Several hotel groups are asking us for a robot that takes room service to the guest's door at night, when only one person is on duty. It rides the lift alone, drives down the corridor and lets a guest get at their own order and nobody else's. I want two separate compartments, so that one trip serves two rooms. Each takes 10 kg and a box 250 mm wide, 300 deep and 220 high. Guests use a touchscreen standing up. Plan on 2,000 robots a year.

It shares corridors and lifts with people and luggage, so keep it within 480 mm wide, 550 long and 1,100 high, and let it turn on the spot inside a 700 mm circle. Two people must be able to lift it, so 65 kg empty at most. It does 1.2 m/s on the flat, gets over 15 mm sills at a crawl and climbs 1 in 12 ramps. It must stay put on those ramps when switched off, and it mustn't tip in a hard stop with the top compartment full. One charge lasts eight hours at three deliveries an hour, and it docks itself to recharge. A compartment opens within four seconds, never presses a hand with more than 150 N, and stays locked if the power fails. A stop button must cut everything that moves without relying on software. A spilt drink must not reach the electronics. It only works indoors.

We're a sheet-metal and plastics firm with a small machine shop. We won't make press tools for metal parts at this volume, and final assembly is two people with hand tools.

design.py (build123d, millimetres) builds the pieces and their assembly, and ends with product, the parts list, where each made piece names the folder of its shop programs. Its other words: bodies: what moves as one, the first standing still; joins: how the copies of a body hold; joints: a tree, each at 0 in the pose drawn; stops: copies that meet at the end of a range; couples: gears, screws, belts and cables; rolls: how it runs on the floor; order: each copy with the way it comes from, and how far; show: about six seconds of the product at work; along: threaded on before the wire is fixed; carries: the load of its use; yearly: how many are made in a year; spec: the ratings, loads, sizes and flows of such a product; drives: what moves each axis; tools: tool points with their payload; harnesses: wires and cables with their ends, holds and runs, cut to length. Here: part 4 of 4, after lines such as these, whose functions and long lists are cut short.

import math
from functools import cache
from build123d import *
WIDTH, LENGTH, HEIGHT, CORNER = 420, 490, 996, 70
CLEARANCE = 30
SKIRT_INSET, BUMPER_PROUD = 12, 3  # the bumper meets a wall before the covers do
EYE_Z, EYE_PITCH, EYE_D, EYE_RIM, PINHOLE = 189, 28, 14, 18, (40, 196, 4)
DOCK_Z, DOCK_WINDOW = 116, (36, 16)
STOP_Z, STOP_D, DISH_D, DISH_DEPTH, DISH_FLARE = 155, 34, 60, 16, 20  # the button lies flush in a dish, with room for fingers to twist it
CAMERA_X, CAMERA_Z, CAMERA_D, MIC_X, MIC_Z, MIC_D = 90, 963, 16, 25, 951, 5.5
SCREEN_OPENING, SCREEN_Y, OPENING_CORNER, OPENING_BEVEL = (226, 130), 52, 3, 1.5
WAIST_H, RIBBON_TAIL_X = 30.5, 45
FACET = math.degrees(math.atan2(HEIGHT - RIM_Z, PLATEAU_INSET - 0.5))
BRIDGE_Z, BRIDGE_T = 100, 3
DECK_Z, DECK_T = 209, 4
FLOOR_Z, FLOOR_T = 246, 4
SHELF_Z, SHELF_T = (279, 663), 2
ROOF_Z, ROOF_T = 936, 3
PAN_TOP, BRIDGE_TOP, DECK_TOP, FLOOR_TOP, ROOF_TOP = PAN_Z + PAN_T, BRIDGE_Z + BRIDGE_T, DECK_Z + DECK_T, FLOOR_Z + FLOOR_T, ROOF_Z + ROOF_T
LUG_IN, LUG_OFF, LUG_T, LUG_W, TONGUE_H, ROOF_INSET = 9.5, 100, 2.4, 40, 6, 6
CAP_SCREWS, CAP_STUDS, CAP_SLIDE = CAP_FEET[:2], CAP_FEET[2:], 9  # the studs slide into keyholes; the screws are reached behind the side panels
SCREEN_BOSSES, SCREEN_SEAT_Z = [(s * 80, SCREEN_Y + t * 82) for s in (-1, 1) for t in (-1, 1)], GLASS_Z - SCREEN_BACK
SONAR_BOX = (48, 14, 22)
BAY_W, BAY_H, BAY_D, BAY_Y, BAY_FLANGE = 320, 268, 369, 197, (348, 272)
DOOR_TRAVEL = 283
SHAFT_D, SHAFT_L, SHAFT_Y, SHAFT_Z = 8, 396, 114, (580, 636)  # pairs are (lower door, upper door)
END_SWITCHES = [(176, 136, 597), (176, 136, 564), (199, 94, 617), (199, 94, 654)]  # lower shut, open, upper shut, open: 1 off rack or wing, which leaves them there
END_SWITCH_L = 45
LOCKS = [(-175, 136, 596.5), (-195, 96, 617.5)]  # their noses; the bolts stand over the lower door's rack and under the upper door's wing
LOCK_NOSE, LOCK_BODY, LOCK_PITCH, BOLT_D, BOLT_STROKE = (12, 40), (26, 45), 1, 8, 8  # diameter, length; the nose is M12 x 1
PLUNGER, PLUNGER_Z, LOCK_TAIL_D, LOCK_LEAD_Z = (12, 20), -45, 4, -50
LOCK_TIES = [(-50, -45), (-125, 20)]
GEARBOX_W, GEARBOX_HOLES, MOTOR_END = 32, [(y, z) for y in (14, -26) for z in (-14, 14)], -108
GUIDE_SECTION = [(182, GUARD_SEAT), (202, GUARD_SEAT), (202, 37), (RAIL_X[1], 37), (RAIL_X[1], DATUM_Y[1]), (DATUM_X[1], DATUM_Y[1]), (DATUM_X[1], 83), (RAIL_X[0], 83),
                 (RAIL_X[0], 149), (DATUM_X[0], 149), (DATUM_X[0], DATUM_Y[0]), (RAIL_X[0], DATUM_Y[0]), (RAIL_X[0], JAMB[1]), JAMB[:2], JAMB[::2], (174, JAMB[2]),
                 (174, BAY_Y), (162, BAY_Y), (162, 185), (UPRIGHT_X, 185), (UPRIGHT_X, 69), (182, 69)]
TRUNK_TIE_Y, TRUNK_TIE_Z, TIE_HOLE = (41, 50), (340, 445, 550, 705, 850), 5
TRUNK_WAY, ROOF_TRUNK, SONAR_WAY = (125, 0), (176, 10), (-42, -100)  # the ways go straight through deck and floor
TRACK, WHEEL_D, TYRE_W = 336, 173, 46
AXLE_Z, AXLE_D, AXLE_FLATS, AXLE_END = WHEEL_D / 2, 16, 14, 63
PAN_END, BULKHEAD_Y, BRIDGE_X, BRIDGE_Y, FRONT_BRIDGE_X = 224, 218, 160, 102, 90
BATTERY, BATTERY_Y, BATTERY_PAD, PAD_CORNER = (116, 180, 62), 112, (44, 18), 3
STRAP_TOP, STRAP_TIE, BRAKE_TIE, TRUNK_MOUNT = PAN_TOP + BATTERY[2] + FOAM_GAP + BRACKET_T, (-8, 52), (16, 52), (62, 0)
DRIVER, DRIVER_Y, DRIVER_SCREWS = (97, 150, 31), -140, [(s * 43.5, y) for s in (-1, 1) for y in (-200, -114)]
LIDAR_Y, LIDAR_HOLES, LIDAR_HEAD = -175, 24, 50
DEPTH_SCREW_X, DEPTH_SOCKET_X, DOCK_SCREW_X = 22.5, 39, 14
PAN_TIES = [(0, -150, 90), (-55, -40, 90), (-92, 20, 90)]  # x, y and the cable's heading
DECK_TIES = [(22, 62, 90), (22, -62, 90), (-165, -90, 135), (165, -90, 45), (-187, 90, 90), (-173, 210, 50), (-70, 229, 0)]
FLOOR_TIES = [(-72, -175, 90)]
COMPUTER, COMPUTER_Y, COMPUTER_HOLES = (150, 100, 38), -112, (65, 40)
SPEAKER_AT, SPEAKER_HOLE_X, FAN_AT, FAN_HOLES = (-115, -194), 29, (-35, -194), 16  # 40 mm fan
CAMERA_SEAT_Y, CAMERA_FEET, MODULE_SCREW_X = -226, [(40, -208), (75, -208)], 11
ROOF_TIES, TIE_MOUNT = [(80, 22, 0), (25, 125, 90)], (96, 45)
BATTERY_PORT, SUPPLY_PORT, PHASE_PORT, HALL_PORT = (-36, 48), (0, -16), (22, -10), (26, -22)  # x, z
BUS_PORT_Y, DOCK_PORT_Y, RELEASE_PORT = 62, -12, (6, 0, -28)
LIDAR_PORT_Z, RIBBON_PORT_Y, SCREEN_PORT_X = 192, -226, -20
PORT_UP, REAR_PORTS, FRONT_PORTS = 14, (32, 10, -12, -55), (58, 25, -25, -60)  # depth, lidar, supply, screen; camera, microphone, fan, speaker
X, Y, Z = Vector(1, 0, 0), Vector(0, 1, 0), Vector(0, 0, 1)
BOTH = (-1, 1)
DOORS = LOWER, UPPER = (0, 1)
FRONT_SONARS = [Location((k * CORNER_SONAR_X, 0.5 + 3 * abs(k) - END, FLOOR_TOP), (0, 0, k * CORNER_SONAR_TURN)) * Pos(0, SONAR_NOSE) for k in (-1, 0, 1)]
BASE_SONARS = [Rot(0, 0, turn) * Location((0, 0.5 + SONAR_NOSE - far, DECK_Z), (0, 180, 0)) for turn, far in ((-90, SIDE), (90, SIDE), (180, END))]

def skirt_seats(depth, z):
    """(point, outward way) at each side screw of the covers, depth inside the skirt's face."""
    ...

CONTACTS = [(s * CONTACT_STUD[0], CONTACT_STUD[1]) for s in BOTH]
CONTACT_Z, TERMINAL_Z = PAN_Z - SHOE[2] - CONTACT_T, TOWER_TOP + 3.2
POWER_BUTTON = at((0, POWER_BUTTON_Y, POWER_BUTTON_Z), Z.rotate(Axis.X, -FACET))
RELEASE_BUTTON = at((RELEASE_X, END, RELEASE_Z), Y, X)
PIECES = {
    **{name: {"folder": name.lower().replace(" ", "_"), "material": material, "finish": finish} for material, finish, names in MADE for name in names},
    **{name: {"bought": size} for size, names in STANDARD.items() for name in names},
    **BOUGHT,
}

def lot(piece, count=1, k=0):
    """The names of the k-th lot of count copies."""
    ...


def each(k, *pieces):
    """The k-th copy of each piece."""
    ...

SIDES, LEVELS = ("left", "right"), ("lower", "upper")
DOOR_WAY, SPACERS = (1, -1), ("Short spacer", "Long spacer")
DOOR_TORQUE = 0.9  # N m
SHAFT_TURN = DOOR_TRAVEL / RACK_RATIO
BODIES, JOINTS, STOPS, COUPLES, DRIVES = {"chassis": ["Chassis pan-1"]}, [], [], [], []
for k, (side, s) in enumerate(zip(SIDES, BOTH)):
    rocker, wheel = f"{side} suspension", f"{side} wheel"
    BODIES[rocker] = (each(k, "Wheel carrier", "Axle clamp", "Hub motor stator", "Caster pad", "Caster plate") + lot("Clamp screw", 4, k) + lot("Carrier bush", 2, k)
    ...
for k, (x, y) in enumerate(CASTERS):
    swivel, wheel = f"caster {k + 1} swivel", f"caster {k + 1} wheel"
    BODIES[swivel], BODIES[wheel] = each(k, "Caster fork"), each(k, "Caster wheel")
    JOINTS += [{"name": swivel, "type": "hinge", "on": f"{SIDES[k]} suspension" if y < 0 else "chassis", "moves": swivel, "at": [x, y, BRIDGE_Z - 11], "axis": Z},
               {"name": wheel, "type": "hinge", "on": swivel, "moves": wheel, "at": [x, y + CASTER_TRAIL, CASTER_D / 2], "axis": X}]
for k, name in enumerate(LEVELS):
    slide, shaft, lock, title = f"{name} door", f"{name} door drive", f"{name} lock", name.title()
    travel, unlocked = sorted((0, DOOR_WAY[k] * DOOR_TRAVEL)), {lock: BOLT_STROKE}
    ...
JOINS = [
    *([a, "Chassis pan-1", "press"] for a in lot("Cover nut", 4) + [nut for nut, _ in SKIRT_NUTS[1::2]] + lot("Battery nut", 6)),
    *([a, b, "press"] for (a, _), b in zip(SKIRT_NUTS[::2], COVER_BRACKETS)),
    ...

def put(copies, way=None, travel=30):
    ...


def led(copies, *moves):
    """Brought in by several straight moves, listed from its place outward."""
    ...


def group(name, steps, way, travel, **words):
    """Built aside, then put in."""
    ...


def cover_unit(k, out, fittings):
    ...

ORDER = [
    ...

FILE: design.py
    {"group": "top", "steps": [
        put("Top cap-1"), put("Camera window-1", -Y), put("Screen gasket-1", -Z, 60), put(["Touchscreen-1", "Display-1"], -Z, 60), put("Screen plate-1", -Z, 50),
        *(step for k in range(4) for step in group(f"cap foot {k + 1}", [put(each(k, "Cap bracket")), put(each(k, "Foot nut"), Z, 50)], -Z, 50)),
        put(lot("Screen screw", 4) + lot("Boss screw", 8) + lot("Cap stud", 2), -Z, 70),
        put("Power button-1", Z.rotate(Axis.X, -FACET), 40), put("Button nut-1", -Z.rotate(Axis.X, -FACET), 60)]},
    led(["@top"], -CAP_SLIDE * Y, 60 * Z), *(led(each(k, "Cap screw"), -30 * Z, 50 * s * X) for k, s in enumerate(BOTH)),
    *(led(each(k, "Side panel"), -(TONGUE_H + 0.5) * Z, 40 * s * X) for k, s in enumerate(BOTH)), put(lot("Side screw", 4), -Z),
    *cover_unit(0, -Y, [put("Dock window-1", -Y)]),
    *cover_unit(1, Y, [put("Release button-1", Y), put("Release nut-1", -Y, 260)]),
    put(lot("Cover screw", 2), -Y), put(lot("Cover screw", 2, 1), Y), *(put(screw, out) for screw, (_, out) in zip(lot("Cover screw", 4, 1), skirt_seats(0, 0))),
]


# ---- Wiring

# The net on each pin, from pin 1 on
CAN = ["CANH", "CANL"]
LINK = ["+5V", "GND", "+12VA", "GND", *CAN, "ENABLE1", "ENABLE2", "VSENSE", "MSENSE", "DSENSE", "CSENSE", "ISENSE", "LIGHT", "BUMP_REAR", "RELEASE"]
SONAR_BUS = ["+5V", "GND", "BUS_A", "BUS_B"]
LAMP = ["+12VA", "LIGHT"]
SWITCH_NETS = ["LOWER_SHUT", "LOWER_OPEN", "UPPER_SHUT", "UPPER_OPEN"]
POWER_PINS = {
    "J1": ["GND", "BAT"], "J2": ["GND", "VDRIVE"], "J3": ["+12VA", "COIL1", "+12VA", "COIL2"], "J4": ["CHARGE_RET", "CHARGE"], "J5": LINK,
    "J6": ["+12V", "VDOOR", "+12VA", "CANH", "WAKE", "GND", "GND", "GND", "CANL", "GND"], "J7": LAMP, "J8": LAMP, "J9": ["BUMP_REAR", "GND"],
    "J10": ["TIMER_FEED", "TIMER", "RELEASE", "GND"], "J11": 2 * ["BRAKE", "GND"]}
CONTROL_PINS = {
    "J1": LINK, "J2": [*CAN, "GND"], "J3": 2 * SONAR_BUS, "J4": SONAR_BUS, "J5": SONAR_BUS, "J6": ["+5V", "GND", "DOCK"], "J7": LAMP, "J8": LAMP, "J9": ["BUMP_FRONT", "GND"]}
DOOR_PINS = {
    "J1": ["VDOOR", "+12VA", "CANH", "CANH", "GND", "GND", "CANL", "CANL"],
    **{f"J{k + 2}": [f"M{k + 1}_A", f"M{k + 1}_B", "+3V3", "GND", f"ENC{k + 1}_A", f"ENC{k + 1}_B"] for k in DOORS},
    "J4": [net for signal in SWITCH_NETS for net in ("+12VA", "GND", signal)], "J5": ["VDOOR", "BOLT1", "VDOOR", "BOLT2"]}
COLOURS = {"GND": "black", "CHARGE_RET": "black", "CANH": "yellow", "CANL": "green", "BUS_A": "yellow", "BUS_B": "white", "+12VA": "orange", "VDOOR": "brown",
           **dict.fromkeys(["BAT", "VDRIVE", "BRAKE", "CHARGE", "+12V", "+5V", "+3V3"], "red")}
SIGNAL_COLOURS = ["yellow", "green", "blue", "white", "grey", "violet", "brown"]


def colour(net, pin):
    return COLOURS.get(net, SIGNAL_COLOURS[pin % len(SIGNAL_COLOURS)])


def header(board_name, ref, **words):
    return {"board": board_name if "-" in board_name else f"{board_name} board-1", "ref": ref, **words}


def port(copy, by, place, out, row=None, **words):
    return {"on": copy, "by": by, "at": place, "out": out, **({} if row is None else {"row": row}), **words}


def tie(copy, bridge, z):
    x, y, heading = bridge
    return {"tie": copy, "at": [x, y, z], "along": X.rotate(Axis.Z, heading)}


def pin_to_pin(nets, size, amps, a="a", b="b", skip=0):
    return [[net, f"{a}.{skip + k + 1}", f"{b}.{k + 1}", f"{size} {colour(net, k)}", amps] for k, net in enumerate(nets)]


def cable(kind, d, nets, amps, a="a", b="b", skip=0):
    return {"kind": kind, "d": d, "from": a, "to": b, "cores": [[net, str(skip + k + 1), str(k + 1), colour(net, k), amps] for k, net in enumerate(nets)]}


def lead(name, after, a, b, way, wires=(), cables=(), cover=None, **holds):
    """A harness without branches, from a to b."""
    run = {"via": ["a", *way, "b"], **({"cover": cover} if cover else {})}
    return {"name": name, "after": after, "ends": {"a": a, "b": b}, "holds": holds, "runs": [run], "wires": list(wires), "cables": list(cables)}


def sonar_port(number, side):
    place = (FRONT_SONARS + BASE_SONARS)[number - 1]
    return port(f"Ultrasonic sensor-{number}", "JST GH 4", (place * Pos(side * SONAR_BOX[0] / 2, 0, SONAR_BOX[2] / 2)).position,
                place.x_axis.direction * side, place.y_axis.direction, keyed="one bus: either socket serves")


def sonar_cable(a="a", b="b", skip=0):
    return cable("2x2x0.14 twisted pair cable", 3.2, SONAR_BUS, 0.05, a, b, skip)


def driver_port(by, spot, row, s=1, **words):
    return port("Wheel driver-1", by, [s * spot[0], DRIVER_Y + DRIVER[1] / 2, BRIDGE_Z + spot[1]], Y, row, **words)


def rear_port(k, by, **words):
    return port("Computer-1", by, [REAR_PORTS[k], COMPUTER_Y + COMPUTER[1] / 2, ROOF_TOP + PORT_UP], Y, X, **words)


def front_port(k, pins):
    return port("Computer-1", f"JST PH {pins}", [FRONT_PORTS[k], COMPUTER_Y - COMPUTER[1] / 2, ROOF_TOP + PORT_UP + 6], -Y, X, keyed=BY_LENGTH)


# Rails. BAT: the pack, 24 V, fused 15 A, charged at 4 A from the dock through a fuse and two diodes; the control board reads the dock's voltage and current.
#   VDRIVE: BAT behind both stop relays, 10 A, precharged through 22 ohm; each relay has its own enable and is proved by the voltage behind it.
#   VDOOR: VDRIVE fused 4 A, 0.77 A a motor and 0.25 A a lock. +12V: a 3 A converter, 2.5 A at most, for computer, screen, lidar, cameras and fan. +12VA: a second converter, fused 1.5 A,
#   1.1 A for relay coils, held brakes, lights, door board and end sensors. +5V: a regulator on +12VA, 0.11 A, for control board, ultrasonic and docking sensors.
#   BRAKE: BAT fused 1.5 A and switched on the power board, 0.85 A for 0.2 s to lift both wheel brakes; then +12VA holds them off with 0.4 A.
# Hub motors: wheel driver, by the phase leads; their encoders, Hall sensors and thermistors by the encoder leads. In travel they brake through the driver.
# Wheel brakes: power board, by the brake leads. They lift only while both stop contacts are closed and the drives are enabled; stopped, off or tripped, they hold with 139 N.
# Release button: one contact lifts the brakes for about a minute, also when the robot is off; the other tells the control board. Enabling the drives cancels it.
# Door motors and their encoders: the door board's two bridges, by the door motor leads. Door locks: its two switches, by the lock leads. End sensors: door board.
# Stop button: each of its two contacts feeds one relay coil, by the stop lead, and so cuts wheels and doors and drops the brakes. Power button: both converters, by the trunk.
# Ultrasonic sensors, docking receiver and front bumper: control board. Rear bumper: control board, by the board link. A bumper's end resistor proves its lead.
# Lidar and depth camera: computer, by USB in the trunk. Screen, camera, microphone, speaker and fan: computer, each by its lead.
# CAN runs from the wheel driver through control, power and door boards to the computer, and is terminated in its two end units.
BY_LENGTH = "the lengths allow only one pairing"
BASE_WIRED, DECK_WIRED, DOORS_WIRED, ROOF_WIRED = "Bridge screw-6", "Tab screw-8", "Roll pin-6", "Upright screw-12"
ENCODER = ["+5V", "GND", "HALL_U", "HALL_V", "HALL_W", "ENC_A", "ENC_B", "NTC1", "NTC2"]
TRUNK_AT = (GUIDE_SECTION[0][0] - 4.5, sum(TRUNK_TIE_Y) / 2)
HARNESSES = [
    lead("Battery lead", BASE_WIRED, header("Power", "J1", keyed="pins here, sockets on the outlet"),  # plugged in last, and pulled first behind the rear cover
         port("Battery-1", "XT60", [BATTERY_PORT[0], BATTERY_Y + BATTERY[1] / 2, PAN_TOP + BATTERY_PORT[1]], Y, X, keyed=BY_LENGTH, after="Side screw-4"),
         [205, [-62, 155, 168], [-60, 195, 146], [-59, 217, 141], [-54, 234, 120], [-42, 235, 96]], pin_to_pin(POWER_PINS["J1"], "AWG14 silicone", 12)),
    lead("Drive supply", BASE_WIRED, header("Power", "J2", keyed="sockets here, pins on the inlet"), driver_port("XT60", SUPPLY_PORT, Z, keyed=BY_LENGTH),
         [125, [-19, 108, 156], [-12, 72, 112], "t", 110], pin_to_pin(POWER_PINS["J2"], "AWG14 silicone", 10), t=tie("Tie mount-1", (*STRAP_TIE, 90), STRAP_TOP + 8)),
    {"name": "Charge lead", "after": "Tie mount-1",
     "ends": {"a": header("Power", "J4", after=BASE_WIRED),
              **{pole: port(f"Contact stud-{k + 1}", "ring M4", [*CONTACTS[k], TERMINAL_Z], Y, Z) for k, pole in enumerate(("minus", "plus"))}},
     "holds": {f"t{k + 1}": tie("Chassis pan-1", bridge, PAN_TOP + 3) for k, bridge in enumerate(PAN_TIES)},
     "runs": [["minus", 54, "t1"], ["plus", 54, "t1"], ["t1", 130, "t2", 75, "t3", 215, [-92, 60, 60], [-88, 85, 130], [-81, 120, 158], "a"]],
     "wires": [["CHARGE_RET", "a.1", "minus.1", "AWG16 silicone black", 4], ["CHARGE", "a.2", "plus.1", "AWG16 silicone red", 4]]},
    *(harness for k, (side, s) in enumerate(zip(SIDES, BOTH)) for harness in (
        lead(f"{side.title()} phase lead", BASE_WIRED, port(f"Hub motor stator-{k + 1}", "lead", [s * (TRACK / 2 - AXLE_END), 3, AXLE_Z], -s * X, Z),
             driver_port("MR30", PHASE_PORT, X, s, keyed=BY_LENGTH), [120, [s * 50, -8, 88]], pin_to_pin("UVW", "AWG16 silicone", 6), cover="sleeve"),
        lead(f"{side.title()} encoder lead", BASE_WIRED, port(f"Hub motor stator-{k + 1}", "lead", [s * (TRACK / 2 - AXLE_END), -4.5, AXLE_Z], -s * X, Z),
             driver_port("JST PHD 2x5", HALL_PORT, X, s, keyed=BY_LENGTH), [120, [s * 52, -16, 72]], pin_to_pin(ENCODER, "AWG26 flex", 0.05), cover="grey sleeve"),
        lead(f"{side.title()} sonar lead", DECK_WIRED, header("Control", f"J{k + 4}", keyed=BY_LENGTH), sonar_port(k + 4, s),
             [170, [s * 88, -143, 170], [s * 125, -130, 200], "t", 80], cables=[sonar_cable()], t=tie("Deck-1", DECK_TIES[k + 2], DECK_Z - 1.7)))),
    {"name": "Brake leads", "after": BASE_WIRED,
     "ends": {"a": header("Power", "J11"),
              **{side: port(f"Hub motor stator-{k + 1}", "lead", [s * (TRACK / 2 - AXLE_END), -1.5, AXLE_Z + 4.8], -s * X, Y) for k, (side, s) in enumerate(zip(SIDES, BOTH))}},
     "holds": {"t": tie("Tie mount-4", (*BRAKE_TIE, 90), STRAP_TOP + 6.2)},
     "runs": [{"via": way, "cover": "sleeve"} for way in (
         ["a", 140, [66, 112, 146], [24, 78, 114], "t"], ["t", 160, [0, 22, 116], [-55, 2, 108], "left"], ["t", 135, [22, 18, 114], [58, 0, 106], "right"])],
     "wires": [wire for k, side in enumerate(SIDES) for wire in pin_to_pin(POWER_PINS["J11"][:2], "AWG24 flex", 0.42, b=side, skip=2 * k)]},
    lead("Board link", DECK_WIRED, header("Power", "J5"), header("Control", "J1"), [125, "t1", 125, "t2", 125],
         [wire for wire in pin_to_pin(LINK, "AWG24", 0.3) if wire[0] not in CAN],
         [{"kind": "2x0.22 twisted pair", "d": 2.6, "from": "a", "to": "b", "cores": [["CANH", "5", "5", "yellow", 0.05], ["CANL", "6", "6", "green", 0.05]]}],
         "braid", **{f"t{k + 1}": tie("Deck-1", DECK_TIES[k], DECK_Z - 4) for k in range(2)}),
    lead("Driver bus", BASE_WIRED, header("Control", "J2"),
         port("Wheel driver-1", "JST XH 3", [DRIVER[0] / 2 - 10, DRIVER_Y + BUS_PORT_Y, BRIDGE_Z + SUPPLY_PORT[1]], X, Y),
         [115, [60, -110, 142], [64, -84, 112]], pin_to_pin(CONTROL_PINS["J2"], "AWG24", 0.05), cover="twisted"),
    lead("Stop lead", BASE_WIRED, header("Power", "J3"), port("Stop switch-1", "lead", [0, BULKHEAD_Y - 34, STOP_Z], -Y, X),
         [70, [-2, 146, 148]], pin_to_pin(POWER_PINS["J3"], "AWG22", 0.1), cover="sleeve"),
    *(lead(f"Light lead {2 * k + i + 1}", BASE_WIRED, header(name, "J7" if s * t > 0 else "J8", keyed=BY_LENGTH), header(f"Light board-{2 * k + i + 1}", "J1"),
           [105, [-s * t * 104, t * 185, 172]], pin_to_pin(LAMP, "AWG26", 0.07), cover="twisted")
      for k, (name, t) in enumerate((("Control", -1), ("Power", 1))) for i, s in enumerate(BOTH)),
    lead("Dock lead", BASE_WIRED, header("Control", "J6"), port("Dock sensor-1", "JST PH 3", [0, DOCK_PORT_Y - BULKHEAD_Y, DOCK_Z + 9], Z, X),
         [115, [48, -195, 141], [47, -217, 142], [25, -231, 146]], pin_to_pin(CONTROL_PINS["J6"], "AWG26", 0.01), cover="twisted"),
    lead("Front bumper lead", DECK_WIRED, header("Control", "J9"), port("Ribbon switch-1", "JST PH 2", [RIBBON_TAIL_X, RIBBON_PORT_Y, CLEARANCE + 5.4], Y, X),
         [180, [57, -195, 139], [53, -217, 138], [52, -230, 115], [50, -222, 60]], pin_to_pin(CONTROL_PINS["J9"], "AWG26", 0.01), cover="twisted"),
    lead("Rear bumper lead", DECK_WIRED, header("Power", "J9"), port("Ribbon switch-2", "JST PH 2", [-RIBBON_TAIL_X, -RIBBON_PORT_Y, CLEARANCE + 5.4], -Y, X),
         [195, [-25, 192, 142], [-46, 205, 136], [-50, 219, 134], [-58, 226, 110], [-56, 220, 60]], pin_to_pin(POWER_PINS["J9"], "AWG26", 0.01), cover="twisted"),
    lead("Release lead", BASE_WIRED, header("Power", "J10"), port("Release button-1", "JST VH 4", (RELEASE_BUTTON * Pos(*RELEASE_PORT)).position, X, Y),
         [230, [-46, 155, 158], [-50, 195, 150], [-52, 218, 147], [-68, 232, 135], [-82, 222, 95]],
         pin_to_pin(POWER_PINS["J10"], "AWG22", 0.01), cover="sleeve"),
    lead("Rear sonar lead", DECK_WIRED, sonar_port(4, 1), sonar_port(6, -1), [70, "t1", 125, "t2", 112, "t3", 46], cables=[sonar_cable()],
         **{f"t{k + 1}": tie("Deck-1", bridge, DECK_Z - 1.7) for k, bridge in enumerate(DECK_TIES[4:])}),
    {"name": "Front sonar lead", "after": "Post screw-8",
     "ends": {"a": header("Control", "J3"), "left": sonar_port(1, 1), "middle": sonar_port(2, -1)},
     "holds": {"t": tie("Floor plate-1", FLOOR_TIES[0], FLOOR_TOP + 3.2)},
     "runs": [["a", 240, [*SONAR_WAY, 195], [*SONAR_WAY, 250], [-52, -125, 270], "t"], ["t", 90, "left"], ["t", 85, "middle"]],
     "cables": [sonar_cable(b="left"), sonar_cable(b="middle", skip=4)]},
    lead("Corner sonar lead", "Post screw-8", sonar_port(2, 1), sonar_port(3, -1), [96], cables=[sonar_cable()]),
    *(lead(f"{name.title()} door motor lead", DOORS_WIRED, header("Door", f"J{k + 2}", keyed=BY_LENGTH),
           port(f"Door motor-{k + 1}", "JST XH 6", [0, SHAFT_Y + MOTOR_END, SHAFT_Z[k]], -Y, X, keyed=BY_LENGTH), way,
           pin_to_pin(DOOR_PINS[f"J{k + 2}"], "AWG24", 0.8), cover="sleeve") for k, (name, way) in enumerate(zip(LEVELS, ([125, [18, -55, 595]], [80, [16, -32, 622]])))),
    {"name": "End sensor leads", "after": DOORS_WIRED,
     "ends": {"a": header("Door", "J4"), **{f"s{k + 1}": port(f"End sensor-{k + 1}", "lead", [x - END_SWITCH_L, y, z], -X) for k, (x, y, z) in enumerate(END_SWITCHES)}},
     "holds": {"t": {"tie": "Tie mount-3", "at": [*TIE_MOUNT, SHELF_Z[1] - 8], "along": Y}},
     "runs": [["a", 105, [98, -10, 622], "t"], ["t", 135, [98, 114, 611], "s1"], ["t", 180, [86, 114, 604], [92, 140, 580], "s2"], ["t", 100, "s3"], ["t", 90, "s4"]],
     "cables": [cable("3x0.14 sensor cable", 2.9, DOOR_PINS["J4"][3 * k:3 * k + 3], 0.01, b=f"s{k + 1}", skip=3 * k) for k in range(4)]},
    {"name": "Lock leads", "after": DOORS_WIRED,
     "ends": {"a": header("Door", "J5"),
              **{name: port(f"Door lock-{k + 1}", "lead", [x - LOCK_LEAD_Z, y - LOCK_BODY[0] / 2, z], -Y, X) for k, (name, (x, y, z)) in enumerate(zip(LEVELS, LOCKS))}},
     "holds": {f"t{k + 1}": tie(f"Tie mount-{k + 5}", (*mount, 90), SHELF_Z[1] - 6.8) for k, mount in enumerate(LOCK_TIES)},
     "runs": [{"via": way, "cover": "sleeve"} for way in (["a", 145, [20, -92, 620], [-40, -78, 645], "t1", 110, "t2"], ["t2", 140, [-125, 70, 604], [-125, 96, 594], "lower"], ["t2", 85, "upper"])],
     "wires": [wire for k, name in enumerate(LEVELS) for wire in pin_to_pin(DOOR_PINS["J5"][2 * k:2 * k + 2], "AWG22", 0.25, b=name, skip=2 * k)]},
    {"name": "Trunk", "after": "Post screw-8",  # dropped straight through floor and deck while the cabinet is empty
     "ends": {"power": header("Power", "J6"), "door": header("Door", "J1", after=DOORS_WIRED), "computer": rear_port(2, "Micro-Fit 2x2", after=ROOF_WIRED),
              "button": port("Power button-1", "JST GH 2", (POWER_BUTTON * Pos(0, 0, -18)).position, -POWER_BUTTON.z_axis.direction, X),
              "depth": port("Depth camera-1", "USB-C", [DEPTH_SOCKET_X, -BULKHEAD_Y, EYE_Z], Y, X, keyed=BY_LENGTH),
              "lidar": port("Lidar-1", "USB-C", [0, LIDAR_Y + 30, LIDAR_PORT_Z], Y, X, keyed=BY_LENGTH),
              **{f"usb{k + 1}": rear_port(k, "USB-A", keyed="either socket serves", after=ROOF_WIRED) for k in range(2)}},
     "holds": {"deck": tie("Tie mount-2", (*TRUNK_MOUNT, 0), DECK_Z - 8.8), "roof": {**tie("Roof plate-1", ROOF_TIES[0], ROOF_TOP + 4.2), "after": ROOF_WIRED},
               "tail": {**tie("Roof plate-1", ROOF_TIES[1], ROOF_TOP + 1.1), "after": ROOF_WIRED}, "y": {"at": [TRUNK_AT[0] - 1, TRUNK_AT[1], TRUNK_TIE_Z[2] + 25], "along": Z},
               **{f"t{k + 1}": {"tie": "Right guide-1", "at": [*TRUNK_AT, z], "along": Z} for k, z in enumerate(TRUNK_TIE_Z)}},
     "runs": [{"via": ["power", 185, [50, 105, 175], [36, 30, 196], "deck"], "cover": "braid"}, ["depth", 220, [40, -110, 200], [36, -35, 196], "deck"], ["lidar", 165, [5, -50, 184], "deck"],
              {"via": ["deck", 250, [98, 0, 196], [*TRUNK_WAY, DECK_Z + 2], [*TRUNK_WAY, FLOOR_Z + 2], [150, 12, 266], [178, 34, 285], "t1", 106, "t2", 106, "t3", 25, "y", 131, "t4", 146, "t5",
                       218, [175, 30, 895], [*ROOF_TRUNK, ROOF_Z], [146, 14, 970], "roof"], "cover": "braid"},
              {"via": ["y", 155, [162, 15, 604], [128, -40, 612], "door"], "cover": "braid"},
              ["roof", 90, "usb1"], ["roof", 110, "usb2"], {"via": ["roof", 155, [0, 12, 950], "computer"], "cover": "braid"},
              {"via": ["roof", 135, "tail", 150, [-25, 175, 946], "button"], "cover": "twisted"}],
     "wires": [["+12V", "power.1", "computer.1", "AWG20 red", 2.5], ["GND", "power.6", "computer.3", "AWG20 black", 2.5],
               ["VDOOR", "power.2", "door.1", "AWG20 brown", 1.6], ["GND", "power.7", "door.5", "AWG20 black", 1.6],
               ["+12VA", "power.3", "door.2", "AWG26 orange", 0.1], ["GND", "power.8", "door.6", "AWG26 black", 0.1],
               ["WAKE", "power.5", "button.1", "AWG26 white", 0.01], ["GND", "power.10", "button.2", "AWG26 black", 0.01]],
     "cables": [*({"kind": "2x0.22 twisted pair", "d": 2.6, "from": a, "to": b, "cores": [["CANH", *high, "yellow", 0.05], ["CANL", *low, "green", 0.05]]}
                  for a, b, high, low in (("power", "door", "43", "97"), ("door", "computer", "42", "84"))),
                {"kind": "USB cable", "d": 3.5, "from": "depth", "to": "usb1", "amps": 0.5}, {"kind": "USB cable", "d": 3.5, "from": "lidar", "to": "usb2", "amps": 0.4}]},
    lead("Screen cable", ROOF_WIRED, rear_port(3, "USB-C"), port("Touchscreen-1", "USB-C", [SCREEN_PORT_X, SCREEN_Y + 45, SCREEN_SEAT_Z + 5], Y, X),
         [300, [-75, 60, 945], [-75, 140, 950], [-40, 155, 972]], cables=[{"kind": "USB cable", "d": 4, "from": "a", "to": "b", "amps": 1}]),
    lead("Camera lead", ROOF_WIRED, front_port(0, 4), port("Camera-1", "JST PH 4", [CAMERA_X, CAMERA_SEAT_Y, CAMERA_Z], Y, X, keyed=BY_LENGTH), [75],
         pin_to_pin(["+5V", "D-", "D+", "GND"], "AWG28", 0.2), cover="twisted"),
    lead("Microphone lead", ROOF_WIRED, front_port(1, 4), port("Microphone-1", "JST PH 4", [MIC_X, CAMERA_SEAT_Y, MIC_Z + 3], Y, X, keyed=BY_LENGTH), [65],
         pin_to_pin(["+3V3", "CLOCK", "DATA", "GND"], "AWG28", 0.01), cover="twisted"),
    lead("Fan lead", ROOF_WIRED, front_port(2, 3), port("Fan-1", "lead", [FAN_AT[0] + 20, FAN_AT[1] - 10, ROOF_TOP + 5], X, Y), [65, [-18, -184, 962], [-3, -198, 953]],
         pin_to_pin(["GND", "+12V", "TACHO"], "AWG28", 0.1), cover="twisted"),
    lead("Speaker lead", ROOF_WIRED, front_port(3, 2), port("Speaker-1", "lead", [SPEAKER_AT[0] + 35, SPEAKER_AT[1], ROOF_TOP + 16], X, Y), [45],
         pin_to_pin(["SPK+", "SPK-"], "AWG26", 0.8), cover="twisted"),
]

product = {
    "name": "Hotel delivery robot",
    "yearly": 2000,
    "pieces": PIECES,
    "bodies": BODIES,
    "joins": JOINS,
    "joints": JOINTS,
    "stops": STOPS,
    "couples": COUPLES,
    "drives": DRIVES,
    "rolls": {"along": [0, -1, 0], "wheels": [[f"{side} wheel", f"Tyre-{k + 1}"] for k, side in enumerate(SIDES)] + [[f"caster {k} wheel", f"Caster wheel-{k}"] for k in range(1, 5)]},
    "tools": [{"on": f"Spill tray-{k + 1}", "at": [0, BAY_Y - BAY_D / 2, z + 7], "payload_kg": 10} for k, z in enumerate(SHELF_Z)],
    "carries": [{"on": [tray], "newtons": 100} for tray in lot("Spill tray", 2)],
    "harnesses": HARNESSES,
    "order": ORDER,
    "show": [
        {"light": True, "seconds": 0.4},
        {"move": {"roll": 700}, "seconds": 2},
        *(step for k in (UPPER, LOWER) for step in (
            {"move": {f"{LEVELS[k]} lock": BOLT_STROKE}, "seconds": 0.1},
            {"move": {f"{LEVELS[k]} door drive": DOOR_WAY[k] * SHAFT_TURN}, "seconds": 3},
            {"move": {f"{LEVELS[k]} door drive": 0}, "seconds": 3},
            {"move": {f"{LEVELS[k]} lock": 0}, "seconds": 0.1})),
        {"move": {"roll": 600, **{f"caster {k} swivel": 180 for k in range(1, 5)}}, "seconds": 0.8},
    ],
    "spec": {
        "size": [WIDTH + 2 * BUMPER_PROUD, LENGTH + 2 * BUMPER_PROUD, HEIGHT],
        "grams": 50000,
        "volts": 24, "watts": 45, "run_hours": 8,  # mean power at three deliveries an hour
        "work": [{"drive": f"{name} door drive", "by": "motor", "out": f"{name} door", "travel": DOOR_TRAVEL, "newtons": 30, "rated": 1000 * DOOR_TORQUE} for name in LEVELS],
    },
}
